# Hand-cranked hose reel for a pressure washer

## Background
Cleaning contractors work from vans and trailers with a long high-pressure hose. Coiling it by hand is slow, and loose coils kink and trip people. They need a hand-cranked reel that bolts to the floor and stays connected to the pump.

## Goals
- Store one 91 m length of 3/8 in hose: 17.5 mm outside diameter, 40 kg full of water, never wound tighter than 65 mm inside radius.
- Pass 40 L/min at 345 bar, losing no more than 5 bar. Take 1.5 times that pressure without permanent set. Turn easily under pressure.
- Rewind against a 60 N hose pull with at most 120 N at the hand.
- Let the user set the spool's drag without tools, from almost free to at least 3 N m, wet or dry, throughout its life.
- Lock the spool positively, at places no more than a quarter turn apart. Release with at most 40 N, in gloves.
- Survive a 250 N push on the handle or the spool's edge, locked or not, and 3 g road shocks with a full hose.

## Constraints
- Overall, with everything fitted: 520 mm high, 500 mm deep, 760 mm long. Empty mass 18 kg at most, for one person to lift.
- Floor bolts: M12, three a row at 95 mm pitch, in two rows 385 to 405 mm apart.
- Supply line and hose both end in 1/2 NPT male threads.
- Outdoor use, with rain, detergent and road salt.
- 2,000 a year. Factory cost at most 170 euros; tooling at most 50,000 euros.
- We are a general metal-goods maker with presses, laser cutting, machining, bending, welding and painting. Our suppliers cast, forge, extrude, spin, mould, plate and coil springs, and stock standard parts.

**Design reasoning**

**Fitting 91 m between the floor bolts**

The bolt rows fix the frame's width. With the rows at 394 mm the frame is 445 mm wide, and after the bearings and lock 312 mm remains between the discs. That takes 17 wraps of 17.5 mm hose. On a 150 mm drum, stacked squarely, six layers hold 82 m and seven hold 102 m, so I need part of a seventh layer. Its outside diameter is 395 mm. Discs of 445 mm leave 25 mm of edge above it.

Could the drum be smaller? The hose allows 130 mm, but that still needs seven layers, and the water outlet has to fit inside. The outlet's outermost corner lies 74.5 mm from the axis, just below the surface of a 150 mm drum.

The axle sits 250 mm up, so the discs clear the floor by 27.5 mm.

**Carrying the spool**

Hose and spool weigh about 480 N, or 1,440 N at 3 g. A one-sided post would leave the whole spool open for loading, but with the load 186 mm from its bearing the axle sees 268 N m, about 160 MPa in a 26 mm tube with an 11 mm bore. Supported at both ends, it sees about 24 N m at the discs, or 14 MPa. I choose two supports, with bought self-aligning pillow blocks, because welded frames won't hold two bores in line.

For the sides, bent tube would need separate feet and bearing plates. One 3 mm S235 blank with four bends gives side, foot, legs and bearing seat together. At 3 g the seat carries 720 N, 30.5 mm from its bend: 22 N m on a section 118 by 3 mm, or 124 MPa. Two channel rails of 2.5 mm sheet join the sides. The same A-frame serves left and right.

**Getting water into a turning drum**

Water enters a swivel on the left end of the axle, runs along the bore and leaves through a forged elbow, the riser, in a window of the drum. Nobody could reach the seal of a swivel inside the drum. Outside, it unscrews from a standard thread.

The smallest passage is 9 mm. At 40 L/min water runs there at 10.5 m/s, a velocity head of 0.55 bar. Allowing six heads for the turns and steps gives about 3.3 bar.

Pressure on the 12 mm seal pushes the swivel apart with 34.5 × 113 = 3.9 kN. A plain thrust washer at a friction of 0.12 and 10.75 mm mean radius would resist with 5 N m, as much as the whole drag brake. A needle thrust bearing removes nearly all of that. A long brass gland takes the supply hose's side pull, so the seal doesn't have to.

The stem is stainless 303, because its seal land must stay smooth. The body is C45 with nickel inside and out. Both are turned from cold-drawn bar for its strength, with the sealing diameters cut in one chucking. The body leaves 6 mm between port and seal bore. With 3 mm, the edge where the waterway meets the port would be only 0.4 mm thick and might yield at 518 bar. Here it is 3.4 mm thick, and as a shelf that overhangs 4.3 mm it bends at about 6 × (51.8 × 4.3² / 2) / 6² = 80 MPa. The O-ring is FKM, squeezed 16%, with a PEEK back-up ring on its dry side.

**Spool**

The discs are 1.5 mm S355 with two ring ribs and a half-round rim. Press tools for a 445 mm disc would take too much of the tooling budget at 4,000 discs a year, so they are spun. That asks for sloping ribs and a rim that curls no more than half round, so that the mandrel's rim segments can draw inward. A shallow dish centres the drum. Both discs are alike, though only the right one uses its lock holes.

The drum is laser-cut, rolled and seam welded. Each layer wound at 60 N presses on it with about 60 / (84 × 17.5) = 0.04 MPa, so seven give 0.3 MPa. The window interrupts the hoop, so I use 2 mm S355, round its corners and cover the cut edge with push-on rubber trim.

**Hand, drag and lock**

A 60 N pull at the outer wrap's 189 mm is 11.3 N m; I take 12 with friction. The 120 N limit would allow a 100 mm crank. I choose 130 mm, which needs 92 N and keeps the grip 106 mm off the floor at its lowest. A 180 mm crank would leave only 56 mm for the knuckles. Direct drive is enough, so there are no gears.

A hand pushing the edge with 250 N makes 56 N m. No light friction brake holds that, so drag and lock are separate.

For drag, a pad on the disc would feel every bit of weld run-out. Instead a slit nylon collar grips a turned 40 mm stainless drum outside the left bearing, and its tail stands in a notch of the A-frame. A knob compresses a spring of 23 N/mm until it meets a sleeve, at 205 N. Taking the collar as hinged at its bottom, each half presses with about 460 N, and at a friction of 0.25 the drag is 2 × 0.25 × 460 × 0.02 = 4.6 N m, say 5.

For the lock, an 8 mm stainless pin enters one of six 12 mm holes on a 204.8 mm radius. Locked, it stands 6 mm into the hose's room. On a 197.6 mm radius it could chafe the seventh layer there; on this one it stays 3.3 mm outside it. The 56 N m puts 272 N on it, 24 mm from its bracket: 130 MPa in bending. Its spring pushes with 6 N when locked and 18 N when drawn right back. The bent handle parks on a rest.

**Building it**

1. Weld the riser into the axle and pressure test it.
2. Slip the drum over, 8 mm off centre so that it passes the riser. Add the discs, then weld in a jig.
3. Weld the A-frames to the rails. Powder coat both weldments with journals and threads masked.
4. Fit trim and axle plug, slide on the bearings up to the axle's shoulders, and bolt the spool down.
5. Add brake, lock and crank. The lock comes on aslant from the right, so that its pin clears the disc's rim. The crank hub is cross-pinned to the axle.
6. Set the swivel to 0.1 mm end play, close it, screw it on and leak test.

**Check against the brief**

- Hose length: met, 102 m. The seventh layer ends at a radius of 197.5 mm, and the lock holes begin at 204.8 - 6 = 198.8 mm. Winding a full hose by hand must show that uneven layers stay clear of the pin.
- Winding radius: 75 mm on the drum. The first bend out of the window is to be tested.
- Flow loss: estimated 3.3 bar, to be tested.
- Pressure: to be tested at 518 bar; the bought axle plug is rated for only 400. The stem's nose reaches 188 MPa hoop stress. I estimate 330 MPa at the axle's cross bore, close to S355's yield, and 80 MPa at the edge where the swivel's waterway meets its port. The plug's rating is for working pressure, here 345 bar, but its maker must confirm that it takes the test. The cross bore needs a finer stress sum, and the axle a stronger steel if that shows yielding.
- Turning under pressure: to be tested, as is wear of the unhardened seal land.
- Rewind force: met, 92 N.
- Drag: missed. It goes from almost free to about 5 N m dry, but wet, even a new collar makes 3 N m only at a friction above 3 / (2 × 460 × 0.02) = 0.16, which isn't shown, and the drag falls as the collar wears. The sleeve must be shorter, for 23 N more per millimetre; a wear test must show how much, and whether the jaws bear it.
- Lock: spacing met, every 60 degrees; 18 N plus friction to release with the hose slack. With the hose pulling 60 N, disc and bracket press on the pin with about 180 N in all. At a friction of 0.15 that takes 27 N, plus 12 N for the spring: 39 N, too close to 40 to call. It is to be tested, and the bracket's ears set further apart if it fails.
- 250 N push: along the axle it puts 131 MPa in the crank arm; round the spool's edge, 130 MPa in the lock pin. Slanting pushes on the grip and the stiffness of the disc's edge are to be tested.
- Road shocks: axle and seat are well below yield at 3 g downward. Shocks along the axle, which tip the bearings on their seats and throw the hose against a disc, and fatigue of the welds are to be tested. The disc's bending at the drum must first be worked out, for these shocks and for the 250 N push on its edge, and its sheet thickened if it yields.
- Size: met, at 472.5 mm high, 445 mm deep and 693 mm long.
- Mass: met, about 16.0 kg. Discs make 4.0, frame 4.7, drum 2.1, axle 1.6, bearings 1.6 and the rest 2.0. I had hoped for 13.6 kg and miss that by 2.4 kg.
- Floor bolts: met; 27 by 14 mm slots let the rows stand 394 ± 15 mm apart.
- Threads: met, with 1/2 NPT female at both ends, but bored 18.6 mm, so the threads are slightly shallow and rely on sealant.
- Weather: to be tested. Powder, zinc, nickel and stainless protect most of the outside, but the axle's journals are only oiled. Its bore is bare steel and must be drained for storage. A salt test must show whether both need plating.
- Cost and tooling: not costed, so neither 170 euros a reel nor 50,000 for tooling is shown. Both need quotes before release, including the riser's dies, the discs' mandrel and the moulds for grip and collar. Spun discs, laser-cut frames, paired parts and stock bearings serve it.

One warning goes with the reel. Wound hose tightens under pressure by an amount I can't calculate, so most of it should be unwound before the pump starts. Many will leave it wound, and a crushed drum could break the riser. A full reel must be tested at 345 bar and the drum thickened if it gives, at 1 kg per millimetre.

Not yet in the model that follows:

- Holding up release: the brake sleeve, the drum under wound hose, the strength of cross bore and discs, and the costing.

design.py (build123d, millimetres) builds the pieces and their assembly, and ends with product, the parts list, where each made piece names the folder of its shop programs. Its other words: bodies: what moves as one, the first standing still; joins: how the copies of a body hold; joints: a tree, each at 0 in the pose drawn; after: joints that move first; holds_by: the pair that keeps a setting, or hand, or load; stops: copies that meet at the end of a range; springs: their two ends; order: each copy with the way it comes from, and how far; show: about six seconds of the product at work; stands: false if it is held, hung or bolted down; mounted: what a wall, door or bench holds; in_place: wound, tied or threaded where it sits; carries: the load of its use; yearly: how many are made in a year; spec: the ratings, loads, sizes and flows of such a product; turn: leaves its place by turning. Part 1 of 2:

FILE: design.py
"""Hand-crank reel for 91 m of 3/8 in pressure washer hose, 345 bar."""
from math import atan2, cos, degrees, hypot, radians, sin, sqrt, tan

from build123d import *


# Frame
AXLE_Z = 250
FRAME_W, FRAME_D = 445, 387
FRAME_T, RAIL_T, FRAME_R = 3, 2.5, 3  # sheets and inside bend radius
LEG_LEAN = 30
LEG_W, FOOT_W = 38, 45
SEAT_W = 56
SIDE_BAND = 36  # round the side's opening
RELIEF = 1.5  # the bends stop this short of the side's corners
LEG_START, FOOT_L = 3.5, 376
FOOT_RELIEF = 36  # the foot's bend stops short, so that the punch clears the legs
LEG_SLOTS, LEG_SLOT, LEG_SLOT_X = (91, 141), (24, 12), 200  # up the leg
FOOT_PITCH, FOOT_SLOT, FOOT_SLOT_X = 95, (27, 14), 197  # M12 mounting bolts
RAIL_L, RAIL_TOP, RAIL_LIP, RAIL_SOLE = 432, 78, 15, 22
M10_CLEAR = 11

# Pillow blocks, to the sizes of UCP205
BLOCK_X = 186
BLOCK_H, BLOCK_L, BLOCK_W, BLOCK_FOOT, BLOCK_HUB, BLOCK_BODY = 36.5, 140, 38, 15, 34.5, 24
BLOCK_BOLTS, BLOCK_SLOT = 105, (18, 13)
INSERT_D, INSERT_W, INSERT_BORE, INSERT_RIM, INSERT_L, INSERT_SHORT = 52, 17, 25, 33.7, 34.1, 14.3
GRUB_D, GRUB_L, GRUB_END = 6, 6, 4.5

# Spool; angles run from the front upward
SPOOL_T = 1.5  # the discs' sheet
DRUM_T = 2  # the window's ends carry the wraps that span it
DRUM_D, DRUM_L = 150, 312
DISC_D, RIM_D = 445, 9
RIM_CURL = 180  # half round, so that the mandrel's rim segments can draw inward
RIBS, RIB_W, RIB_TOP, RIB_H, DISC_FILLET = (118, 173), 22, 6, 4, 5
DISH_SLOPE, DISH_H, DRUM_GAP = 5, 4, 0.3  # the drum's bore seats on the dish's slope, which centres it, just short of the flat
LOCK_HOLES, LOCK_HOLE_D = 6, 12
LEFT_DISC_TURN = 23
WINDOW_X, WINDOW_TURN = -64, 37
WINDOW_W, WINDOW_L, WINDOW_TOP_R, WINDOW_END_R = 84, 164, 12, 40
TRIM_W, TRIM_WALL, TRIM_GRIP = 16, 3, 0.1

# Axle and riser
NPT_D, NPT_PITCH, NPT_DEPTH = 21.06, 1.814, 15  # 1/2 NPT (pipe 21.34); cut to its taper of 1 in 16, but drawn plain at the gauge plane's least major diameter
NPT_DRILL = 18.6  # 18.3 is usual under a tap, but the lathe cuts no deeper thread
NPT_ENGAGED, NPT_RELIEF, SOCKET_DEPTH = 12, (20.6, 3), 18  # wrench-tight; the groove that a port's thread starts in
AXLE_D, JOURNAL_D = 26, 24.98
AXLE_BORE, AXLE_HOLE, JOURNAL_END = 11, 26.3, 230
PLUG_D, PLUG_PITCH, PLUG_L, PLUG_KEY = 14, 1.5, 10, 7  # M14 x 1.5 taper, in the crank end behind the hub's pin
PLUG_GAUGE, PLUG_ENGAGED = 3.5, 6  # DIN 158 taper, 14 across this far from its small end; if it binds there, its face is still 3.5 behind the pin's hole
PLUG_WAY, PLUG_SUNK, PLUG_THREAD, PLUG_DRILLED = 15, 24, 13, 42  # the way in passes the plug's large end
CENTRE_DEPTH = 3  # 60 degree centre holes
RISER_TURN, RISER_H, RISER_REACH = 100, 54, 28
RISER_D, RISER_LEG, RISER_NECK, RISER_NECK_H, RISER_CONE = 30, 27, 21, 28, 5
RISER_BORE, OUTLET_BORE, RISER_SEAT, RISER_SPIGOT, RISER_FOOT = 10, 12, 16, 15.9, 9

# Swivel, measured from its closed end
SWIVEL_X, SWIVEL_TURN = -322, 20
BODY_D, BODY_L = 38, 59
PORT_Z, FLAT_H, FLAT_L = 14, 14, 33
GLAND_FLANGE = 4.5
GLAND_D, GLAND_PITCH, GLAND_L, GLAND_RELIEF, GLAND_AF = 30, 1, 9, (28.6, 1.5), 32  # M30 x 1
PILOT_BORE, PILOT_D, PILOT_L = 31, 30.94, 2.5  # centres the gland on the seal, with room for the nickel
GLAND_BORE, CHAMBER_D, CHAMBER_Z, SEAL_BORE, SEAL_BORE_Z = 15, 29, 41, 12.15, 30.5
SEAL_DRILL, REAMER_SHORT = 11.9, 0.6
SEAL_D, SEAL_CORD, GROOVE_D, GROOVE_Z, GROOVE_W, BACKUP_T = 12, 2, 15.3, 35.7, 3.8, 1.2
WATERWAY_D, WATERWAY_TILT, WATERWAY_L = 9, 10, 23  # slants to the port's floor, under the end of a fitting
WEEP_D, WEEP_Z, NIPPLE_D, NIPPLE_L, NIPPLE_Z = 2, 42.5, 6, 5.5, 45  # drain below, grease nipple M6 behind
NIPPLE_SEAT_D, NIPPLE_SEAT_H, NIPPLE_SPACER = 10, 18.3, (6.2, 8, 2)  # a spot face and a spacer stop the nipple with its tip inside the wall
HEAD_D, HEAD_L, HEAD_AF, HEAD_FLATS = 31, 23, 28.5, 10  # for a 1 1/8 in spanner
SHANK_D, NOSE_D, NOSE_Z, NOSE_LEAD, END_PLAY = 14.96, 11.95, 34, 1.2, 0.1
THRUST_BORE, THRUST_D, THRUST_WASHER, NEEDLE_D = 15, 28, 1, 2  # AXK 1528 between two AS 1528
NUT_THREAD, NUT_PITCH, NUT_D, NUT_H, NUT_HOLES = 15, 1, 27.5, 4.5, (21, 3, 2.5)  # M15 x 1; pitch, size and depth of its spanner holes

# Crank
CRANK_R, CRANK_TURN = 130, -90
ARM_T, ARM_HUB_D, ARM_END_D = 6, 38, 26
HUB_D, HUB_L, HUB_BORE, HUB_DEPTH, HUB_SPIGOT = 30, 28, 20, 22, 16
HUB_SEAT_D, HUB_SEAT_L, HUB_PIN_D, HUB_PIN_Z = 19.95, 21, 6, 10
GRIP_L, GRIP_ROOT_D, GRIP_END_D, GRIP_ROUND = 106, 24, 28, 2
GRIP_FLOOR, GRIP_BORE, GRIP_POCKET, GRIP_POCKET_L, GRIP_PLAY, GRIP_FLOAT = 3, (16.4, 19.7), 22, 10, 0.3, 0.6
SPINDLE_D, SPINDLE_HEAD, SPINDLE_KEY, SPINDLE_SOCKET = 16, 8, 8, 4.5
SPINDLE_THREAD, SPINDLE_THREAD_L, SPINDLE_PLAIN = 10, 22, 4  # M10, tightened to 30 N m; it runs out inside the arm

# Lock, drawn with the pin parked on its rest
LOCK_UP, LOCK_BOLTS = 116, 50  # up the right front leg; low enough to keep the lock holes outside the wound hose
LOCK_W, LOCK_BASE_W, LOCK_H = 38, 25, 23
EAR_ROOT_W, EAR_TOP_W, REST_W, REST_X, NOTCH = 34, 24, 27, 43, 1.5
PIN_D, PIN_HOLE, PIN_H, PIN_BEND, PIN_HANDLE = 8, 8.3, 12.5, 8, 42
PIN_TIP_X, STROKE = 164, 14
CROSS_PIN_D, CROSS_PIN_L = 2.5, 12  # parallel to the handle, so that its hole lies on the locked pin's neutral axis
SPRING_D, SPRING_WIRE, SPRING_COILS, SPRING_FREE = 13.5, 1, 6, 36  # 6 N locked, 18 N drawn right back

# Drag brake, outside the left bearing, with its knob to the rear
BRAKE_X, BRAKE_D, BRAKE_BORE, BRAKE_LIP, BRAKE_SCREW_Z = 216, 39.98, 25, (43, 1.5), 5
COLLAR_BORE, COLLAR_WALL, COLLAR_W, COLLAR_SLIT, COLLAR_DRAFT, COLLAR_PLAY = 40, 3, 12, 6, 0.5, 0.4
JAWS_L, JAW_H, JAW_TUBE, TAIL_W, TAIL_L = 32, 15, 11.5, 12, 41
TAIL_NECK, TAIL_ROOT, COLLAR_BLEND = 34, (18, 12), 5  # above the frame's notch the tail flares to this point of the band
BRAKE_BOLT_UP, BRAKE_BOLT_L, BOLT_BOSS_D, BOLT_SOCKET_AF = 27, 100, 16, 10.1
M6_CLEAR, M6_AF, M6_HEAD, M6_WASHER = 6.6, 10, 4, (6.4, 12, 1.6)  # ISO 4017 and ISO 7089
BRAKE_SPRING_D, BRAKE_WIRE, BRAKE_COILS, BRAKE_FREE = 13, 2.2, 7, 35.8  # soft enough to follow the collar's creep and wear
BRAKE_SLEEVE, SLEEVE_GAP = (6, 8, 25), 1  # the knob's stop, locked on the bolt's thread this far off the jaw's washer
KNOB_D, KNOB_H, KNOB_HUB, KNOB_BUSH, KNOB_DEPTH, KNOB_PITCH = 32, 20, 12, 8, 12, 1  # star knob DIN 6336, M6
KNOB_TURNS = 4, 5.5  # in to the sleeve at 205 N once the jaws have given 1 mm (5 N m of drag dry, 3 wet), and out to the stop nut at 7 N

# Worked out
LEAN = radians(LEG_LEAN)
BEND_OUT = FRAME_R + FRAME_T
SEAT_Z = AXLE_Z - BLOCK_H
SEAT_L = FRAME_D - 2 * SEAT_Z * tan(LEAN)
LEG_L = SEAT_Z / cos(LEAN)
LOW_CORNER = BEND_OUT / tan(radians(45 - LEG_LEAN / 2)) + RELIEF  # from a corner of the side to its bends
TOP_CORNER = BEND_OUT * tan(radians(45 - LEG_LEAN / 2)) + RELIEF
LEG_FACE = Plane((0, -FRAME_D / 2, 0), (1, 0, 0), (0, -cos(LEAN), sin(LEAN)))
LOCK = Location(LEG_FACE) * Pos(LEG_SLOT_X, LOCK_UP, 0)
PIN_AT = (LOCK * Pos(0, 0, PIN_H)).position
LOCK_R = hypot(PIN_AT.Y, PIN_AT.Z - AXLE_Z)
LOCK_TURN = degrees(atan2(PIN_AT.Z - AXLE_Z, -PIN_AT.Y))
EAR_X = LOCK_W / 2 - FRAME_T
HANDLE_X = REST_X - NOTCH + PIN_D / 2
PIN_L = LEG_SLOT_X + HANDLE_X - PIN_TIP_X
CROSS_PIN_X = STROKE - EAR_X + CROSS_PIN_D / 2
SPRING_X = CROSS_PIN_X + CROSS_PIN_D / 2 + 1.6  # behind an M8 washer
SPRING_L = EAR_X - SPRING_X
DISH_EDGE = DRUM_D / 2 - DRUM_T
JOURNAL_X = BLOCK_X - INSERT_L + INSERT_SHORT  # the shoulders that the bearings are pushed against
BODY_THREAD_Z = BODY_L - GLAND_L - 1.5 * GLAND_PITCH
THRUST_Z = BODY_L - GLAND_L - 2 * THRUST_WASHER - NEEDLE_D
NUT_Z = THRUST_Z - NUT_H
HEAD_Z = BODY_L + GLAND_FLANGE + END_PLAY
STEM_END = HEAD_Z + HEAD_L
INLET_END = NPT_ENGAGED - STEM_END - SWIVEL_X
CRANK_END = JOURNAL_END + HUB_SEAT_L
CENTRE_D = 2 * CENTRE_DEPTH * tan(radians(30))
ARM_X = JOURNAL_END + HUB_L
SPINDLE_L = GRIP_L - GRIP_POCKET_L + 2 * GRIP_FLOAT
BRAKE_L = BRAKE_X + COLLAR_W / 2 + COLLAR_PLAY + BRAKE_LIP[1] - BLOCK_X - INSERT_SHORT
TAIL_NOTCH = TAIL_W + 2 * COLLAR_PLAY, FRAME_W / 2 - BRAKE_X + COLLAR_W / 2 + 1  # along the seat, and from the side's outer face
BRAKE_SPRING_Z = JAWS_L + M6_WASHER[2]  # along the bolt, from under its head
BRAKE_SPRING_L = SLEEVE_GAP + BRAKE_SLEEVE[2] + KNOB_TURNS[0] * KNOB_PITCH
KNOB_Z = BRAKE_SPRING_Z + BRAKE_SPRING_L + M6_WASHER[2]
WATERWAY = Location((0, 0, CHAMBER_Z), (0, WATERWAY_TILT, 0))
WEEP = Location((0, BODY_D / 2, WEEP_Z), (-90, 0, 0))
NIPPLE = Location((-NIPPLE_SEAT_H, 0, NIPPLE_Z), (0, -90, 0))
BRAKE_SCREWS = [Location((0, 0, BRAKE_SCREW_Z), (0, 0, turn)) * Rot(0, 90, 0) for turn in (45, 135)]
INSERT = Location((0, INSERT_SHORT, BLOCK_H), (90, 0, 0))
GRUBS = [INSERT * Pos(0, 0, INSERT_L - GRUB_END) * Rot(0, 0, turn) * Rot(0, 90, 0) for turn in (30, 150)]
UP = (Align.CENTER, Align.CENTER, Align.MIN)
DOWN = (Align.CENTER, Align.CENTER, Align.MAX)


def sheet_section(corners, radius, thickness):
    """Section of a bent sheet, from the corners of its middle line and its inside radius."""
    with BuildLine(mode=Mode.PRIVATE) as middle:
        FilletPolyline(corners, radius=radius + thickness / 2)
    with BuildSketch(mode=Mode.PRIVATE) as section:
        add(Face(middle.wire().offset_2d(thickness / 2)))
        for end in (0, 1):  # square ends
            with Locations(Location(middle.wire() @ end, degrees(atan2((middle.wire() % end).Y, (middle.wire() % end).X)) + 180 * (1 - end))):
                Rectangle(thickness, 2 * thickness, align=(Align.MIN, Align.CENTER), mode=Mode.SUBTRACT)
    return section.sketch


def turned(*outline):
    """Revolves (diameter, z) corners about z, into a part of its own."""
    with BuildPart(mode=Mode.PRIVATE) as body:
        with BuildSketch(Plane.XZ):
            Polygon([(d / 2, z) for d, z in outline], align=None)
        revolve(axis=Axis.Z)
    return body.part


def drilled(d, depth):
    """The room that a 118 degree drill leaves, from z = 0 down."""
    return turned((0, 0), (d, 0), (d, -depth), (0, -depth - 0.3 * d))


def npt_port():
    """A 1/2 NPT female port, from z = 0 down."""
    relief_d, floor = NPT_RELIEF[0], NPT_DEPTH + NPT_RELIEF[1] / 2
    return turned((0, 0), (NPT_D + 1, 0), (NPT_D, -0.5), (NPT_D, -NPT_DEPTH), (relief_d, -NPT_DEPTH), (relief_d, -floor), (0, -floor)) + drilled(NPT_DRILL, SOCKET_DEPTH)


# ---------------------------------------------------------------- frame
def side_outline(inset):
    """The A of a frame's side, inset from its outside faces."""
    with BuildSketch(mode=Mode.PRIVATE) as side:
        Polygon((-FRAME_D / 2, 0), (FRAME_D / 2, 0), (SEAT_L / 2, SEAT_Z), (-SEAT_L / 2, SEAT_Z), align=None)
        offset(amount=-inset, kind=Kind.INTERSECTION)
    return side.sketch


def side_opening():
    opening = side_outline(SIDE_BAND)
    return opening.face().fillet_2d(10, opening.vertices())


# Each flange: its corner of the side, its direction, where its bend starts and ends, where it starts and ends, its width
FLANGES = [
    ((-FRAME_D / 2, 0), 0, FOOT_RELIEF, FRAME_D - FOOT_RELIEF, (FRAME_D - FOOT_L) / 2, (FRAME_D + FOOT_L) / 2, FOOT_W),
    ((FRAME_D / 2, 0), 90 + LEG_LEAN, LOW_CORNER, LEG_L - TOP_CORNER, LEG_START, LEG_L - TOP_CORNER, LEG_W),
    ((SEAT_L / 2, SEAT_Z), 180, TOP_CORNER, SEAT_L - TOP_CORNER, TOP_CORNER, SEAT_L - TOP_CORNER, SEAT_W),
    ((-SEAT_L / 2, SEAT_Z), 270 - LEG_LEAN, TOP_CORNER, LEG_L - LOW_CORNER, TOP_CORNER, LEG_L - LEG_START, LEG_W),
]
# The slots of each flange: along it, from the side's outer face, length, width, angle
FLANGE_SLOTS = [
    [(FRAME_D / 2 + i * FOOT_PITCH, FRAME_W / 2 - FOOT_SLOT_X, *FOOT_SLOT, 90) for i in (-1, 0, 1)],
    [(up, FRAME_W / 2 - LEG_SLOT_X, *LEG_SLOT, 0) for up in LEG_SLOTS],
    [(SEAT_L / 2 + i * BLOCK_BOLTS / 2, FRAME_W / 2 - BLOCK_X, M10_CLEAR + 3, M10_CLEAR, 90) for i in (-1, 1)],
    [(LEG_L - up, FRAME_W / 2 - LEG_SLOT_X, *LEG_SLOT, 0) for up in LEG_SLOTS],
]


def make_a_frame():
    """One blank: the side lies on z = 0; foot, legs and bearing seat are folded up."""
    with BuildPart() as frame:
        extrude(side_outline(BEND_OUT) - side_opening(), FRAME_T)
        for (corner, way, bend_from, bend_to, start, end, width), slots in zip(FLANGES, FLANGE_SLOTS):
            edge = Location(corner, way)
            with BuildSketch(Plane(edge * Location(Plane.YZ.offset(bend_from)))):
                with Locations((BEND_OUT, BEND_OUT)):
                    Circle(BEND_OUT)
                    Circle(FRAME_R, mode=Mode.SUBTRACT)
                Rectangle(BEND_OUT, BEND_OUT, align=Align.MIN, mode=Mode.INTERSECT)
            extrude(amount=bend_to - bend_from)
            with BuildSketch(Plane(edge * Location(Plane.XZ))):
                with Locations((start, BEND_OUT)):
                    Rectangle(end - start, width - BEND_OUT, align=Align.MIN)
                for along, out, length, across, angle in slots:
                    with Locations((along, out)):
                        SlotOverall(length, across, rotation=angle, mode=Mode.SUBTRACT)
            extrude(amount=-FRAME_T)
        with Locations((0, SEAT_Z, 0)):  # the notch for the brake collar's tail
            Box(TAIL_NOTCH[0], 2 * BEND_OUT, TAIL_NOTCH[1], align=UP, mode=Mode.SUBTRACT)
    return frame.part


def rail_line():
    """Middle line of the rail's section: sole, face and lip, from the frame's bottom corner."""
    under = FRAME_T + RAIL_T / 2  # the sole lies on the foot, the face behind the leg
    heel = Vector(under / cos(LEAN) + under * tan(LEAN), under)
    top = Vector(under, RAIL_TOP - RAIL_T / 2).rotate(Axis.Z, -LEG_LEAN)
    return [heel + Vector(RAIL_SOLE, 0), heel, top, top + Vector(RAIL_LIP - RAIL_T / 2, 0).rotate(Axis.Z, -LEG_LEAN)]


def make_rail():
    with BuildPart() as rail:
        with BuildSketch(Plane.YZ):
            add(sheet_section(rail_line(), FRAME_R, RAIL_T))
        extrude(amount=RAIL_L / 2, both=True)
    return rail.part


# ---------------------------------------------------------------- spool
def disc_line():
    """The hose side of a disc, from its axis out round the rim; the hose lies against y = 0."""
    corners = [(0, -DISH_H), (DISH_EDGE - DISH_SLOPE, -DISH_H), (DISH_EDGE, 0)]
    for r in RIBS:
        corners += [(r - RIB_W / 2, 0), (r - RIB_TOP / 2, RIB_H), (r + RIB_TOP / 2, RIB_H), (r + RIB_W / 2, 0)]
    rim = (DISC_D - RIM_D) / 2
    with BuildLine(mode=Mode.PRIVATE) as line:
        FilletPolyline(*corners, (rim, 0), radius=DISC_FILLET)
        CenterArc((rim, RIM_D / 2), RIM_D / 2, -90, RIM_CURL)
    return line.wire()


def make_disc():
    with BuildPart() as disc:
        with BuildSketch(Plane.XZ):
            with BuildLine():
                add(disc_line())
                offset(amount=SPOOL_T, side=Side.LEFT)
            make_face()
        revolve(axis=Axis.Z)
        Hole(AXLE_HOLE / 2)
        with PolarLocations(LOCK_R, LOCK_HOLES):
            Hole(LOCK_HOLE_D / 2)
    return disc.part


def window_outline(grow=0):
    """The window, unrolled: x runs round the drum, y along it."""
    with BuildSketch(mode=Mode.PRIVATE) as window:
        Rectangle(WINDOW_L + 2 * grow, WINDOW_W + 2 * grow)
        fillet(window.vertices().group_by(Axis.X)[0], WINDOW_TOP_R + grow)
        fillet(window.vertices().group_by(Axis.X)[-1], WINDOW_END_R + grow)
    return window.sketch


def window_wedge(grow=0):
    """The window rolled round z, as a wedge that opens from the axis toward +x."""
    mean, sections = (DRUM_D - DRUM_T) / 2, []
    for x in (10, DRUM_D):
        curves = []
        for edge in window_outline(grow).wire().order_edges():
            steps = [0, 1] if edge.geom_type == GeomType.LINE else [i / 6 for i in range(7)]
            points = [(x, x * tan(p.X / mean), p.Y) for p in edge.positions(steps)]
            leads = [(0, x * t.X / mean / cos(p.X / mean) ** 2 * edge.length, t.Y * edge.length) for p, t in ((edge @ 0, edge % 0), (edge @ 1, edge % 1))]
            curves.append(Edge.make_line(*points) if len(steps) == 2 else Edge.make_spline(points, leads, parameters=steps, scale=False))
        sections.append(Wire(curves))
    return Solid.make_loft(sections, ruled=True)


def make_drum():
    with BuildPart() as drum:
        Cylinder(DRUM_D / 2, DRUM_L - 2 * DRUM_GAP)
        Hole(DRUM_D / 2 - DRUM_T)
        add(Pos(0, 0, WINDOW_X) * window_wedge(), mode=Mode.SUBTRACT)
    return drum.part


def make_trim():
    """Edge trim, sold by the metre: a channel whose lips pinch the drum's wall."""
    outside, inside = DRUM_D / 2, DRUM_D / 2 - DRUM_T
    with BuildPart(mode=Mode.PRIVATE) as channel:
        Cylinder(outside - TRIM_GRIP, 2 * WINDOW_W)
        Hole(inside + TRIM_GRIP)
        add(window_wedge(), mode=Mode.SUBTRACT)
    with BuildPart() as trim:
        Cylinder(outside + TRIM_WALL, 2 * WINDOW_W)
        Hole(inside - TRIM_WALL)
        add(window_wedge(TRIM_W - TRIM_WALL), mode=Mode.INTERSECT)
        add(window_wedge(-TRIM_WALL), mode=Mode.SUBTRACT)
        fillet(trim.faces().filter_by(GeomType.CYLINDER).edges(), TRIM_WALL - 0.6)
        add(channel.part, mode=Mode.SUBTRACT)
        with Locations(Rot(0, 0, 10) * Pos(outside, 0, -WINDOW_W / 2)):
            Box(2 * TRIM_W, 0.6, 2 * TRIM_W, mode=Mode.SUBTRACT)  # where the strip's ends meet
    return trim.part

def make_axle_tube():
    """One tube, with z = 0 at the spool's middle: 1/2 NPT male for any reel swivel at +z, crank seat and plug at -z."""
    journal = [(AXLE_D, JOURNAL_X - 0.2), (JOURNAL_D, JOURNAL_X), (JOURNAL_D, JOURNAL_END - 0.5), (JOURNAL_D - 1, JOURNAL_END)]
    with BuildPart() as tube:
        add(turned((AXLE_BORE, -CRANK_END), (HUB_SEAT_D - 2, -CRANK_END), (HUB_SEAT_D, 1 - CRANK_END), (HUB_SEAT_D, -JOURNAL_END),
                   *[(d, -z) for d, z in journal[::-1]], *journal,
                   (NPT_D, JOURNAL_END), (NPT_D, INLET_END - 2), (NPT_D - 4, INLET_END), (AXLE_BORE, INLET_END)))
        with Locations(Location((0, 0, -CRANK_END), (180, 0, 0))):
            add(drilled(PLUG_WAY, PLUG_SUNK), mode=Mode.SUBTRACT)
            add(drilled(PLUG_D - PLUG_PITCH, PLUG_DRILLED), mode=Mode.SUBTRACT)
            Cylinder(PLUG_D / 2, PLUG_SUNK + PLUG_THREAD, align=DOWN, mode=Mode.SUBTRACT)
        with Locations(Plane.YZ * Pos(0, -JOURNAL_END - HUB_PIN_Z)):
            Hole(HUB_PIN_D / 2)
        with Locations(Plane.YZ.offset(AXLE_D / 2) * Pos(0, -WINDOW_X)):
            add(drilled(RISER_SEAT, AXLE_D / 2 - RISER_FOOT), mode=Mode.SUBTRACT)
            Cylinder(RISER_BORE / 2, AXLE_D / 2, align=DOWN, mode=Mode.SUBTRACT)
    return tube.part


def riser_forging(stock=0):
    """The elbow before it is machined: the neck runs along x, the socket along y; the dies part at z = 0."""
    with BuildPart(mode=Mode.PRIVATE) as elbow:
        with Locations((RISER_H, 0, 0)):
            Sphere(RISER_D / 2, rotation=(-90, 0, 0))
            Cylinder(RISER_D / 2, RISER_REACH + stock, rotation=(-90, 0, 0), align=UP)
        with Locations(Rot(0, 90, 0)):
            add(turned((0, RISER_FOOT - stock), (RISER_NECK, RISER_FOOT - stock), (RISER_NECK, RISER_NECK_H), (RISER_LEG, RISER_NECK_H + RISER_CONE),
                       (RISER_LEG, RISER_H), (0, RISER_H)))
        fillet(elbow.edges(Select.NEW), 2)
    return elbow.part


def make_riser():
    """Its spigot is set into the axle; the weld fills the bevel above it and blends out to a fillet."""
    with BuildPart() as riser:
        add(riser_forging())
        with Locations(Rot(0, 90, 0)):
            add(turned((RISER_SPIGOT, 0), (RISER_D, 0), (RISER_D, (AXLE_D + RISER_D - RISER_SPIGOT) / 2), (RISER_SPIGOT, AXLE_D / 2)), mode=Mode.SUBTRACT)
        with Locations(Rot(0, -90, 0)):
            add(drilled(RISER_BORE, RISER_H), mode=Mode.SUBTRACT)
        with Locations(Pos(RISER_H, RISER_REACH, 0) * Rot(-90, 0, 0)):
            add(npt_port(), mode=Mode.SUBTRACT)  # outlet, 1/2 NPT female
            add(drilled(OUTLET_BORE, RISER_REACH + 2), mode=Mode.SUBTRACT)
    return riser.part


# ---------------------------------------------------------------- swivel
def make_swivel_body():
    """The stem's nose stays clear of the seal bore; what seeps past the seal drains out ahead of the bearing."""
    pilot_z = BODY_L - PILOT_L - 0.2
    with BuildPart() as body:
        add(turned((0, 0), (BODY_D - 2, 0), (BODY_D, 1), (BODY_D, BODY_L - 0.3), (BODY_D - 0.6, BODY_L), (PILOT_BORE + 0.6, BODY_L), (PILOT_BORE, BODY_L - 0.3),
                   (PILOT_BORE, pilot_z), (GLAND_D, pilot_z - 0.5), (GLAND_D, BODY_THREAD_Z), (CHAMBER_D, BODY_THREAD_Z), (CHAMBER_D, CHAMBER_Z), (0, CHAMBER_Z)))
        with Locations((0, 0, CHAMBER_Z)):
            add(drilled(SEAL_DRILL, CHAMBER_Z - SEAL_BORE_Z), mode=Mode.SUBTRACT)
            Cylinder(SEAL_BORE / 2, CHAMBER_Z - SEAL_BORE_Z - REAMER_SHORT, align=DOWN, mode=Mode.SUBTRACT)
        with Locations((0, 0, GROOVE_Z)):
            Cylinder(GROOVE_D / 2, GROOVE_W, align=UP, mode=Mode.SUBTRACT)
        with Locations((FLAT_H, 0, 0)):
            Box(BODY_D, BODY_D, FLAT_L, align=(Align.MIN, Align.CENTER, Align.MIN), mode=Mode.SUBTRACT)
        with Locations(Pos(FLAT_H, 0, PORT_Z) * Rot(0, 90, 0)):
            add(npt_port(), mode=Mode.SUBTRACT)  # inlet, 1/2 NPT female
        for place, d, depth in ((WATERWAY, WATERWAY_D, WATERWAY_L), (WEEP, WEEP_D, BODY_D / 4), (NIPPLE, NIPPLE_D, BODY_D / 4)):
            add(place * drilled(d, depth), mode=Mode.SUBTRACT)
        with Locations(NIPPLE):
            Cylinder(NIPPLE_SEAT_D / 2, BODY_D / 4, align=UP, mode=Mode.SUBTRACT)
    return body.part


def make_swivel_gland():
    """The stem's radial bearing, which takes the supply hose's side pull."""
    relief_d, relief_l = GLAND_RELIEF
    with BuildPart() as gland:
        add(turned((GLAND_BORE, -GLAND_L), (GLAND_D - 1.4, -GLAND_L), (GLAND_D, 0.7 - GLAND_L), (GLAND_D, -PILOT_L - relief_l), (relief_d, -PILOT_L - relief_l),
                   (relief_d, -PILOT_L), (PILOT_D, -PILOT_L), (PILOT_D, 0), (BODY_D, 0), (BODY_D, GLAND_FLANGE - 1), (BODY_D - 2, GLAND_FLANGE),
                   (GLAND_BORE + 1, GLAND_FLANGE), (GLAND_BORE, GLAND_FLANGE - 0.5)))
        Box(2 * BODY_D, GLAND_AF, BODY_L, mode=Mode.INTERSECT)  # spanner flats
    return gland.part


def make_swivel_stem():
    with BuildPart() as stem:
        add(turned((WATERWAY_D, NOSE_Z + 0.5), (WATERWAY_D + 1, NOSE_Z), (NOSE_D - 0.9, NOSE_Z), (NOSE_D, NOSE_Z + NOSE_LEAD), (NOSE_D, NUT_Z), (SHANK_D - 1.4, NUT_Z),
                   (SHANK_D, NUT_Z + 0.7), (SHANK_D, HEAD_Z), (HEAD_D - 1, HEAD_Z), (HEAD_D, HEAD_Z + 0.5), (HEAD_D, STEM_END - 1), (HEAD_D - 2, STEM_END), (WATERWAY_D, STEM_END)))
        with Locations((0, 0, STEM_END)):
            add(npt_port(), mode=Mode.SUBTRACT)  # 1/2 NPT female, on the axle
        with BuildSketch(Plane.XY.offset(STEM_END)):
            Circle(HEAD_D)
            RegularPolygon(HEAD_AF / 2, 6, major_radius=False, rotation=30, mode=Mode.SUBTRACT)
        extrude(amount=-HEAD_FLATS, mode=Mode.SUBTRACT)
    return stem.part


def make_swivel_nut():
    """Backs the thrust bearing and sets its end play; the thread takes the water's 3.9 kN, and would strip at about 40."""
    pitch, hole, depth = NUT_HOLES
    with BuildPart() as nut:
        add(turned((NUT_THREAD, 0), (NUT_D - 1, 0), (NUT_D, 0.5), (NUT_D, NUT_H), (NUT_THREAD, NUT_H)))
        with GridLocations(pitch, 0, 2, 1):
            add(Rot(180, 0, 0) * drilled(hole, depth), mode=Mode.SUBTRACT)
    return nut.part


# ---------------------------------------------------------------- crank
def make_crank_hub():
    with BuildPart() as hub:
        add(turned((HUB_BORE + 2, 0), (HUB_D - 1, 0), (HUB_D, 0.5), (HUB_D, HUB_L), (HUB_SPIGOT, HUB_L), (HUB_SPIGOT, HUB_L + ARM_T - 1),
                   (HUB_SPIGOT - 2, HUB_L + ARM_T), (0, HUB_L + ARM_T), (0, HUB_DEPTH), (HUB_BORE, HUB_DEPTH), (HUB_BORE, 1)))
        with Locations(Plane.YZ * Pos(0, HUB_PIN_Z)):
            Hole(HUB_PIN_D / 2)
    return hub.part


def make_crank_arm():
    lean = degrees(atan2((ARM_HUB_D - ARM_END_D) / 2, sqrt(CRANK_R**2 - (ARM_HUB_D - ARM_END_D) ** 2 / 4)))
    root, end = Vector(0, ARM_HUB_D / 2).rotate(Axis.Z, -lean), Vector(0, ARM_END_D / 2).rotate(Axis.Z, -lean) + (CRANK_R, 0)
    with BuildPart() as arm:
        with BuildSketch():
            Polygon((root.X, -root.Y), (end.X, -end.Y), (end.X, end.Y), (root.X, root.Y), align=None)
            Circle(ARM_HUB_D / 2)
            Circle(HUB_SPIGOT / 2 + 0.15, mode=Mode.SUBTRACT)
            with Locations((CRANK_R, 0)):
                Circle(ARM_END_D / 2)
                Circle(SPINDLE_THREAD / 2 + 0.15, mode=Mode.SUBTRACT)
        extrude(amount=ARM_T)
    return arm.part


def make_spindle():
    """Its shoulder bears on the arm at z = 0; its head is the grip's outer bearing."""
    head_d, tip, top = GRIP_POCKET - GRIP_PLAY, -SPINDLE_THREAD_L, SPINDLE_L + SPINDLE_HEAD
    with BuildPart() as spindle:
        add(turned((0, CENTRE_DEPTH + tip), (CENTRE_D, tip), (SPINDLE_THREAD - 2, tip), (SPINDLE_THREAD, tip + 1), (SPINDLE_THREAD, 0),
                   (SPINDLE_D - GRIP_PLAY, 0), (SPINDLE_D - GRIP_PLAY, SPINDLE_L), (head_d, SPINDLE_L),
                   (head_d, top - 1), (head_d - 2, top), (0, top)))
        with Locations((0, 0, top)):
            add(drilled(SPINDLE_KEY, SPINDLE_SOCKET + 2), mode=Mode.SUBTRACT)
        with BuildSketch(Plane.XY.offset(top)):
            RegularPolygon(SPINDLE_KEY / 2, 6, major_radius=False)
        extrude(amount=-SPINDLE_SOCKET, mode=Mode.SUBTRACT)
    return spindle.part


def make_grip():
    step = GRIP_L - GRIP_POCKET_L
    with BuildPart() as grip:
        add(turned((SPINDLE_D, 0), (GRIP_ROOT_D, 0), (GRIP_END_D, GRIP_L), (GRIP_POCKET + 0.2, GRIP_L), (GRIP_POCKET, step), (GRIP_BORE[1], step),
                   (GRIP_BORE[0], GRIP_FLOOR), (SPINDLE_D, GRIP_FLOOR)))
        ends = grip.edges().filter_by(GeomType.CIRCLE).group_by(Axis.Z)
        fillet([ends[i].sort_by(SortBy.RADIUS)[-1] for i in (0, -1)], GRIP_ROUND)
    return grip.part


# ---------------------------------------------------------------- lock
def make_lock_bracket():
    """A base with two ears for the pin; the outer ear runs on as the rest that parks the handle."""
    ear, mid, top = EAR_X + FRAME_T / 2, FRAME_T / 2, LOCK_H - FRAME_T / 2
    shelf = LOCK_W / 2 + FRAME_R
    with BuildPart() as bracket:
        with BuildSketch(Plane.XZ):
            add(sheet_section([(-ear, LOCK_H - FRAME_T), (-ear, mid), (ear, mid), (ear, top), (shelf + 1, top)], FRAME_R, FRAME_T))
        extrude(amount=EAR_ROOT_W / 2, both=True)
        with BuildSketch(Plane.YZ):
            with BuildLine():
                Polyline((0, 0), (EAR_ROOT_W / 2, 0), (EAR_ROOT_W / 2, BEND_OUT), (EAR_TOP_W / 2, LOCK_H - BEND_OUT), (EAR_TOP_W / 2, LOCK_H), (0, LOCK_H))
                mirror(about=Plane.YZ)
            make_face()
        extrude(amount=LOCK_W, both=True, mode=Mode.INTERSECT)
        with BuildSketch():
            SlotCenterToCenter(LOCK_BOLTS, LOCK_BASE_W, rotation=90)
        extrude(amount=FRAME_T)
        with BuildSketch(Plane.XY.offset(LOCK_H)):
            add(rest_outline())
        extrude(amount=-FRAME_T)
        with GridLocations(0, LOCK_BOLTS, 1, 2):
            Hole(M10_CLEAR / 2)
        with Locations(Plane.YZ * Pos(0, PIN_H)):
            Hole(PIN_HOLE / 2)
    return bracket.part


def rest_outline():
    shelf = LOCK_W / 2 + FRAME_R
    with BuildSketch(mode=Mode.PRIVATE) as rest:
        Polygon((shelf, -EAR_TOP_W / 2), (REST_X, -REST_W / 2), (REST_X, REST_W / 2), (shelf, EAR_TOP_W / 2), align=None)
        fillet(rest.vertices().group_by(Axis.X)[-1], 4)
        with Locations((REST_X - NOTCH + PIN_HOLE / 2, 0)):
            Circle(PIN_HOLE / 2, mode=Mode.SUBTRACT)
    return rest.sketch


def make_lock_pin():
    """The shank lies on x and the handle on z."""
    with BuildPart() as pin:
        with BuildLine(Plane.XZ):
            FilletPolyline((-PIN_L, 0), (0, 0), (0, PIN_HANDLE), radius=PIN_BEND)
        with BuildSketch(Plane.YZ.offset(-PIN_L)):
            Circle(PIN_D / 2)
        sweep()
        chamfer(pin.faces().filter_by(GeomType.PLANE).edges(), 1)
        with Locations((CROSS_PIN_X - HANDLE_X, 0, 0)):
            Hole(CROSS_PIN_D / 2)
    return pin.part


def make_ring(bore, outside, height):
    """Washers, sleeves and the room that a spring takes."""
    with BuildPart() as ring:
        Cylinder(outside / 2, height, align=UP)
        Hole(bore / 2)
    return ring.part


def make_lock_spring():
    return make_ring(SPRING_D - 2 * SPRING_WIRE, SPRING_D, SPRING_L)


# ---------------------------------------------------------------- brake
def make_brake_drum():
    """A dry, stainless track for the collar; it stands against the bearing at z = 0, and its lip keeps the collar on."""
    lip_d, lip_w = BRAKE_LIP
    with BuildPart() as drum:
        add(turned((BRAKE_BORE, 0.5), (BRAKE_BORE + 1, 0), (BRAKE_D - 1, 0), (BRAKE_D, 0.5), (BRAKE_D, BRAKE_L - lip_w), (lip_d, BRAKE_L - lip_w),
                   (lip_d, BRAKE_L - 0.5), (lip_d - 1, BRAKE_L), (BRAKE_BORE, BRAKE_L)))
        with Locations(*BRAKE_SCREWS):
            Cylinder(GRUB_D / 2, BRAKE_D, align=UP, mode=Mode.SUBTRACT)
    return drum.part


def collar_bolt_room():
    """The bolt's hole along x and the socket for its head, drafted for their core pin."""
    with BuildPart(mode=Mode.PRIVATE) as room:
        with Locations(Plane.YZ * Pos(BRAKE_BOLT_UP, 0)):
            Cone(M6_CLEAR / 2 + JAWS_L * tan(radians(COLLAR_DRAFT)), M6_CLEAR / 2, JAWS_L + 1)
        with BuildSketch(Plane.YZ.offset(-JAWS_L / 2) * Pos(BRAKE_BOLT_UP, 0)):
            RegularPolygon(BOLT_SOCKET_AF / 2, 6, major_radius=False, rotation=30)
        extrude(amount=-M6_HEAD, taper=-COLLAR_DRAFT)
    return room.part


def band_outside(edge):
    return abs(edge.center().X) > COLLAR_BORE / 2


def make_brake_collar():
    """A slit band round the brake drum (z). The bolt draws its jaws together, a socket holds the bolt's head, and the tail takes the drag into the frame."""
    outside = COLLAR_BORE / 2 + COLLAR_WALL
    flank = [(TAIL_W / 2, -TAIL_L), (TAIL_W / 2, -TAIL_NECK), (TAIL_ROOT[0], -TAIL_ROOT[1])]
    tail = Polygon(*flank, *[(-x, y) for x, y in flank[::-1]], align=None)
    pocket = offset(tail, -COLLAR_WALL, kind=Kind.INTERSECTION)
    with BuildPart() as collar:
        with BuildSketch() as section:
            for length, mode in ((JAWS_L, Mode.ADD), (JAWS_L - 2 * COLLAR_WALL, Mode.SUBTRACT), (COLLAR_SLIT + 2 * COLLAR_WALL, Mode.ADD)):  # two walls a jaw
                Rectangle(length, BRAKE_BOLT_UP + JAW_H / 2, align=(Align.CENTER, Align.MIN), mode=mode)
            add(tail - pocket)
            Circle(outside)
            Circle(COLLAR_BORE / 2, mode=Mode.SUBTRACT)
            Rectangle(COLLAR_SLIT, TAIL_L, align=(Align.CENTER, Align.MIN), mode=Mode.SUBTRACT)
            fillet(section.vertices() - section.edges().filter_by(band_outside).vertices(), 0.8)
            fillet(section.edges().filter_by(band_outside).vertices(), COLLAR_BLEND)  # where jaws and tail leave the band
        extrude(amount=COLLAR_W / 2)
        draft(collar.faces().filter_by(Axis.Z, reverse=True), Plane.XY, COLLAR_DRAFT)
        with BuildSketch():  # a web between the tail's walls; a web and a tube between each jaw's
            add(offset(tail, -1, kind=Kind.INTERSECTION, mode=Mode.PRIVATE))
            Rectangle(JAWS_L - 2, BRAKE_BOLT_UP - COLLAR_WALL, align=(Align.CENTER, Align.MIN))
            Circle(outside - 1, mode=Mode.SUBTRACT)
            Rectangle(COLLAR_SLIT + 2, TAIL_L, align=(Align.CENTER, Align.MIN), mode=Mode.SUBTRACT)
        extrude(amount=COLLAR_WALL / 2)
        mirror(about=Plane.XY)
        with Locations(*[Location((side * (JAWS_L + COLLAR_SLIT) / 4, BRAKE_BOLT_UP, 0), (0, 90, 0)) for side in (-1, 1)]):
            Cylinder(JAW_TUBE / 2, (JAWS_L - COLLAR_SLIT) / 2 - COLLAR_WALL)
        with Locations(Plane.YZ.offset(-JAWS_L / 2 - M6_HEAD) * Pos(BRAKE_BOLT_UP, 0)):
            Cylinder(BOLT_BOSS_D / 2, M6_HEAD + COLLAR_WALL - 1, align=UP)
        add(collar_bolt_room(), mode=Mode.SUBTRACT)
    return collar.part


def make_brake_spring():
    return make_ring(BRAKE_SPRING_D - 2 * BRAKE_WIRE, BRAKE_SPRING_D, BRAKE_SPRING_L)


# ---------------------------------------------------------------- bought parts
def make_block_housing():
    with BuildPart() as housing:
        with BuildSketch():
            RectangleRounded(BLOCK_L, BLOCK_W, 0.3 * BLOCK_W)
        extrude(amount=BLOCK_FOOT)
        fillet(housing.edges().group_by(Axis.Z)[-1], 2)
        with BuildSketch(Plane.XZ):
            with Locations((0, BLOCK_H)):
                Circle(BLOCK_HUB)
            Polygon((-1.12 * BLOCK_HUB, BLOCK_FOOT / 2), (1.12 * BLOCK_HUB, BLOCK_FOOT / 2), (BLOCK_HUB, BLOCK_H), (-BLOCK_HUB, BLOCK_H), align=None)
        extrude(amount=BLOCK_BODY / 2, both=True)
        with Locations(Pos(0, 0, BLOCK_H) * Rot(0, 40, 0)):  # grease nipple
            Cylinder(3.5, BLOCK_HUB + 3, align=UP)
            Cylinder(2.2, BLOCK_HUB + 7, align=UP)
        with Locations((0, 0, BLOCK_H)):
            Sphere(INSERT_D / 2 + 0.2, mode=Mode.SUBTRACT)  # the insert swivels in this seat
        with Locations((0, BLOCK_BODY / 2, BLOCK_H)):
            Box(INSERT_W + 0.6, BLOCK_BODY, INSERT_D + 0.4, mode=Mode.SUBTRACT)  # the insert goes in here, turned on edge
        Box(1.7 * BLOCK_HUB, BLOCK_W - 14, 0.6 * BLOCK_FOOT, mode=Mode.SUBTRACT)  # hollow below
        with BuildSketch():
            with GridLocations(BLOCK_BOLTS, 0, 2, 1):
                SlotOverall(*BLOCK_SLOT)
        extrude(amount=BLOCK_FOOT, mode=Mode.SUBTRACT)
    return housing.part


def make_block_outer_ring():
    with BuildPart() as ring:
        Sphere(INSERT_D / 2)
        Cylinder(INSERT_D, INSERT_W, mode=Mode.INTERSECT)
        Hole(INSERT_RIM / 2 + 0.05)
        with Locations((0, 0, -INSERT_W / 2), (0, 0, INSERT_W / 2)):
            Cylinder(0.2 * INSERT_RIM + 0.3 * INSERT_D, 2.4, mode=Mode.SUBTRACT)  # seals
    return Location((0, 0, BLOCK_H), (90, 0, 0)) * ring.part

def make_block_inner_ring():
    with BuildPart() as ring:
        with Locations(INSERT):
            Cylinder(INSERT_RIM / 2, INSERT_L, align=UP)
        chamfer(ring.edges().filter_by(GeomType.CIRCLE), 0.6)
        with Locations(INSERT):
            Hole(INSERT_BORE / 2)
        with Locations(*GRUBS):
            Cylinder(GRUB_D / 2, INSERT_RIM, align=UP, mode=Mode.SUBTRACT)
    return ring.part

def make_grub_screw():
    with BuildPart() as screw:
        Cylinder(GRUB_D / 2, GRUB_L, align=DOWN)
        chamfer(screw.edges().sort_by(Axis.Z)[0], 0.6)
        with BuildSketch():
            RegularPolygon(GRUB_D / 4, 6, major_radius=False)
        extrude(amount=-GRUB_L / 2, mode=Mode.SUBTRACT)
    return screw.part


def make_thrust_needles():
    with BuildPart() as needles:
        Cylinder(THRUST_D / 2, 0.7 * NEEDLE_D)  # cage
        Hole(THRUST_BORE / 2)
        with PolarLocations((THRUST_BORE + THRUST_D) / 4, 18):
            Cylinder(NEEDLE_D / 2, 2 * NEEDLE_D, rotation=(0, 90, 0))
    return needles.part


def make_grease_nipple():
    with BuildPart() as nipple:
        add(turned((2.5, -NIPPLE_L), (NIPPLE_D - 1.2, -NIPPLE_L), (NIPPLE_D, 0.6 - NIPPLE_L), (NIPPLE_D, 3), (4.9, 4.4), (4.9, 5.8), (6.5, 6.8), (6.5, 7.9),
                   (3.2, 10.5), (0, 10.5), (0, 3), (2.5, 3)))
        add(hexagon(7, 3) - Cylinder(1.25, 6))
    return nipple.part


def make_plug():
    with BuildPart() as plug:
        Cone((PLUG_D - PLUG_GAUGE / 16) / 2, (PLUG_D + (PLUG_L - PLUG_GAUGE) / 16) / 2, PLUG_L, align=DOWN)
        chamfer(plug.edges().filter_by(GeomType.CIRCLE), 0.8)
        with BuildSketch():
            RegularPolygon(PLUG_KEY / 2, 6, major_radius=False)
        extrude(amount=-PLUG_L / 2, mode=Mode.SUBTRACT)
    return plug.part


def make_backup_ring():
    with BuildPart() as ring:
        add(make_ring(SEAL_D, GROOVE_D, BACKUP_T))
        with Locations(Pos(SEAL_D / 2, 0, BACKUP_T / 2) * Rot(60, 0, 0)):
            Box(2 * SEAL_CORD, 0.1, 4 * BACKUP_T, mode=Mode.SUBTRACT)  # scarf cut
    return ring.part


def make_o_ring():
    with BuildPart() as ring:
        Torus((SEAL_D + SEAL_CORD) / 2, SEAL_CORD / 2)
    return ring.part


def make_spring_pin(d, length):
    with BuildPart() as pin:
        Cylinder(d / 2, length, align=DOWN)
        chamfer(pin.edges().filter_by(GeomType.CIRCLE), 0.2 * d + 0.05, 0.1 * d)
        Hole(0.3 * d)
        Box(0.12 * d, d, length, align=(Align.CENTER, Align.MAX, Align.MAX), mode=Mode.SUBTRACT)
    return pin.part


def hexagon(flats, height):
    """The chamfered hexagon of a bolt or nut."""
    with BuildPart(mode=Mode.PRIVATE) as head:
        with BuildSketch():
            RegularPolygon(flats / 2, 6, major_radius=False)
        extrude(amount=height)
        add(turned((0, 0), (flats, 0), (1.2 * flats, flats / 16), (1.2 * flats, height - flats / 16), (flats, height), (0, height)), mode=Mode.INTERSECT)
    return head.part


def make_bolt(d, flats, head, length):
    with BuildPart() as bolt:
        Cylinder(d / 2, length, align=DOWN)
        chamfer(bolt.edges().sort_by(Axis.Z)[0], 0.6)
        add(hexagon(flats, head))
    return bolt.part


def make_lock_nut(d, flats, height, collar):
    with BuildPart() as nut:
        add(hexagon(flats, height))
        with Locations((0, 0, height)):
            Cone(0.47 * flats, 0.4 * flats, collar, align=UP)
        Hole(d / 2)
    return nut.part


def make_knob():
    with BuildPart() as knob:
        with BuildSketch(Plane.XY.offset(KNOB_H / 2)) as star:
            Circle(KNOB_D / 2)
            with PolarLocations(0.56 * KNOB_D, 7):
                Circle(0.15 * KNOB_D, mode=Mode.SUBTRACT)
            fillet(star.vertices(), 1.5)
        extrude(amount=KNOB_H / 2)
        fillet(knob.faces().sort_by(Axis.Z)[-1].edges(), 1)
        Cylinder(KNOB_HUB / 2, KNOB_H / 2, align=UP)
        Cylinder(KNOB_BUSH / 2, KNOB_DEPTH, align=UP, mode=Mode.SUBTRACT)
        Hole(M6_CLEAR / 2)
    return knob.part


# ---------------------------------------------------------------- assembly
def on_axle(x, turn=0, way=1):
    """A place on the axle: z along it (to the right, or left if way is -1), x at the angle turn."""
    return Location(Plane((x, 0, AXLE_Z), (0, -cos(radians(turn)), sin(radians(turn))), (way, 0, 0)))


FLIP = Rot(180, 0, 0)
BLOCKS = [Location((side * BLOCK_X, 0, SEAT_Z), (0, 0, -90 * side)) for side in (-1, 1)]
SWIVEL = on_axle(SWIVEL_X, SWIVEL_TURN)
RISER = on_axle(WINDOW_X, RISER_TURN)
GRIP = on_axle(ARM_X + ARM_T, CRANK_TURN) * Pos(CRANK_R, 0, 0)
PIN = LOCK * Pos(0, 0, PIN_H) * Rot(0, 90, 0)
BRAKE_DRUM = on_axle(-BLOCK_X - INSERT_SHORT, 0, -1)
COLLAR = on_axle(-BRAKE_X, 180)
BRAKE = COLLAR * Plane.YZ.offset(-JAWS_L / 2).location * Pos(BRAKE_BOLT_UP, 0, 0)  # under the bolt's head; z runs to the knob
KNOB = BRAKE * Pos(0, 0, KNOB_Z)
# Bolted joints: the face under the upper washer, and the grip down to the lower one
BLOCK_JOINTS = [(Pos(side * BLOCK_X, y * BLOCK_BOLTS / 2, SEAT_Z + BLOCK_FOOT), BLOCK_FOOT + FRAME_T) for side in (-1, 1) for y in (-1, 1)]
LOCK_JOINTS = [(LOCK * Pos(0, y * LOCK_BOLTS / 2, FRAME_T), 2 * FRAME_T) for y in (-1, 1)]
BOLTED = BLOCK_JOINTS + LOCK_JOINTS + [(GRIP, ARM_T)]

if __name__ == "__main__":
    a_frame, rail, disc, thrust_washer = make_a_frame(), make_rail(), make_disc(), make_ring(THRUST_BORE, THRUST_D, THRUST_WASHER)
    housing, outer_ring, inner_ring, grub_screw = make_block_housing(), make_block_outer_ring(), make_block_inner_ring(), make_grub_screw()
    long_bolt, short_bolt, washer, nut = make_bolt(10, 16, 6.4, 40), make_bolt(10, 16, 6.4, 25), make_ring(10.5, 20, 2), make_lock_nut(10, 16, 8.4, 3)
    assembly = Compound(children=[
        *[Location(Plane((side * FRAME_W / 2, 0, 0), (0, -side, 0), (-side, 0, 0))) * a_frame for side in (-1, 1)],  # A-frame
        *[Rot(0, 0, turn) * Pos(0, -FRAME_D / 2, 0) * rail for turn in (0, 180)],  # Rail
        on_axle(-DRUM_L / 2, LEFT_DISC_TURN, -1) * disc,  # Disc-1
        on_axle(DRUM_L / 2, LOCK_TURN) * disc,  # Disc-2
        on_axle(0, WINDOW_TURN) * make_drum(),  # Drum-1
        on_axle(WINDOW_X, WINDOW_TURN) * make_trim(),  # Window trim-1
        on_axle(0, RISER_TURN, -1) * make_axle_tube(),  # Axle tube-1
        on_axle(CRANK_END - PLUG_SUNK - PLUG_ENGAGED + PLUG_L) * make_plug(),  # Axle plug-1
        RISER * make_riser(),  # Riser-1
        *[block * housing for block in BLOCKS],  # Pillow block housing
        *[block * outer_ring for block in BLOCKS],  # Pillow block outer ring
        *[block * inner_ring for block in BLOCKS],  # Pillow block inner ring
        *[block * grub * Pos(0, 0, JOURNAL_D / 2 + GRUB_L) * grub_screw for block in BLOCKS for grub in GRUBS],  # Grub screw
        SWIVEL * make_swivel_body(),  # Swivel body-1
        SWIVEL * Pos(0, 0, BODY_L) * make_swivel_gland(),  # Swivel gland-1
        SWIVEL * make_swivel_stem(),  # Swivel stem-1
        SWIVEL * Pos(0, 0, NUT_Z) * make_swivel_nut(),  # Swivel nut-1
        SWIVEL * Pos(0, 0, GROOVE_Z + GROOVE_W - BACKUP_T - SEAL_CORD / 2 - 0.2) * make_o_ring(),  # O-ring-1
        SWIVEL * Pos(0, 0, GROOVE_Z + GROOVE_W - BACKUP_T) * make_backup_ring(),  # Back-up ring-1
        SWIVEL * Pos(0, 0, THRUST_Z) * thrust_washer,  # Thrust bearing shaft washer-1
        SWIVEL * Pos(0, 0, THRUST_Z + THRUST_WASHER + NEEDLE_D / 2) * make_thrust_needles(),  # Thrust bearing needles-1
        SWIVEL * Pos(0, 0, THRUST_Z + THRUST_WASHER + NEEDLE_D) * thrust_washer,  # Thrust bearing housing washer-1
        SWIVEL * NIPPLE * make_ring(*NIPPLE_SPACER),  # Nipple spacer-1
        SWIVEL * NIPPLE * Pos(0, 0, NIPPLE_SPACER[2]) * make_grease_nipple(),  # Grease nipple-1
        on_axle(JOURNAL_END, RISER_TURN) * make_crank_hub(),  # Crank hub-1
        on_axle(JOURNAL_END + HUB_PIN_Z, RISER_TURN) * Rot(0, 90, 0) * Pos(0, 0, HUB_D / 2) * make_spring_pin(HUB_PIN_D, HUB_D),  # Hub pin-1
        on_axle(ARM_X, CRANK_TURN) * make_crank_arm(),  # Crank arm-1
        GRIP * make_spindle(),  # Grip spindle-1
        GRIP * Pos(0, 0, GRIP_FLOAT) * make_grip(),  # Grip-1
        LOCK * make_lock_bracket(),  # Lock bracket-1
        LOCK * Pos(HANDLE_X, 0, PIN_H) * make_lock_pin(),  # Lock pin-1
        LOCK * Pos(CROSS_PIN_X, 0, PIN_H + CROSS_PIN_L / 2) * make_spring_pin(CROSS_PIN_D, CROSS_PIN_L),  # Cross pin-1
        PIN * Pos(0, 0, SPRING_X - 1.6) * make_ring(8.4, 16, 1.6),  # Spring washer-1
        PIN * Pos(0, 0, SPRING_X) * make_lock_spring(),  # Lock spring-1
        BRAKE_DRUM * make_brake_drum(),  # Brake drum-1
        *[BRAKE_DRUM * screw * Pos(0, 0, JOURNAL_D / 2 + GRUB_L) * grub_screw for screw in BRAKE_SCREWS],  # Brake drum screw
        COLLAR * make_brake_collar(),  # Brake collar-1
        BRAKE * FLIP * Rot(0, 0, 30) * make_bolt(6, M6_AF, M6_HEAD, BRAKE_BOLT_L),  # Brake bolt-1
        *[BRAKE * Pos(0, 0, z - M6_WASHER[2]) * make_ring(*M6_WASHER) for z in (BRAKE_SPRING_Z, KNOB_Z)],  # Brake washer
        BRAKE * Pos(0, 0, BRAKE_SPRING_Z + SLEEVE_GAP) * make_ring(*BRAKE_SLEEVE),  # Brake sleeve-1
        BRAKE * Pos(0, 0, BRAKE_SPRING_Z) * make_brake_spring(),  # Brake spring-1
        KNOB * make_knob(),  # Brake knob-1
        KNOB * make_ring(6, KNOB_BUSH, KNOB_DEPTH),  # Brake knob bush-1
        KNOB * Pos(0, 0, KNOB_H + KNOB_TURNS[1] * KNOB_PITCH) * make_lock_nut(6, M6_AF, 5.2, 1.8),  # Brake stop nut-1
        *[face * Pos(0, 0, 2) * long_bolt for face, grip in BLOCK_JOINTS],  # Bearing bolt
        *[face * Pos(0, 0, 2) * short_bolt for face, grip in LOCK_JOINTS],  # Lock bolt
        *[face * washer for face, grip in BLOCK_JOINTS + LOCK_JOINTS],  # Washer
        *[face * Pos(0, 0, -grip - 2) * washer for face, grip in BOLTED],  # Washer
        *[face * Pos(0, 0, -grip - 2) * FLIP * nut for face, grip in BOLTED],  # Lock nut
    ])


def made(folder, material, finish, **more):
    return {"folder": folder, "material": material, "finish": finish, **more}


def bought(name, material, finish, grams, **more):
    return {"bought": name, "material": material, "finish": finish, "grams": grams, **more}


def thread(male, d, pitch, start, end):
    return {"threads": [{"male": male, "d": d, "pitch": pitch, "from": [0, 0, start], "to": [0, 0, end]}]}


def put(copies, way, travel):
    return {"put": copies, "from": list(way), "travel": travel}
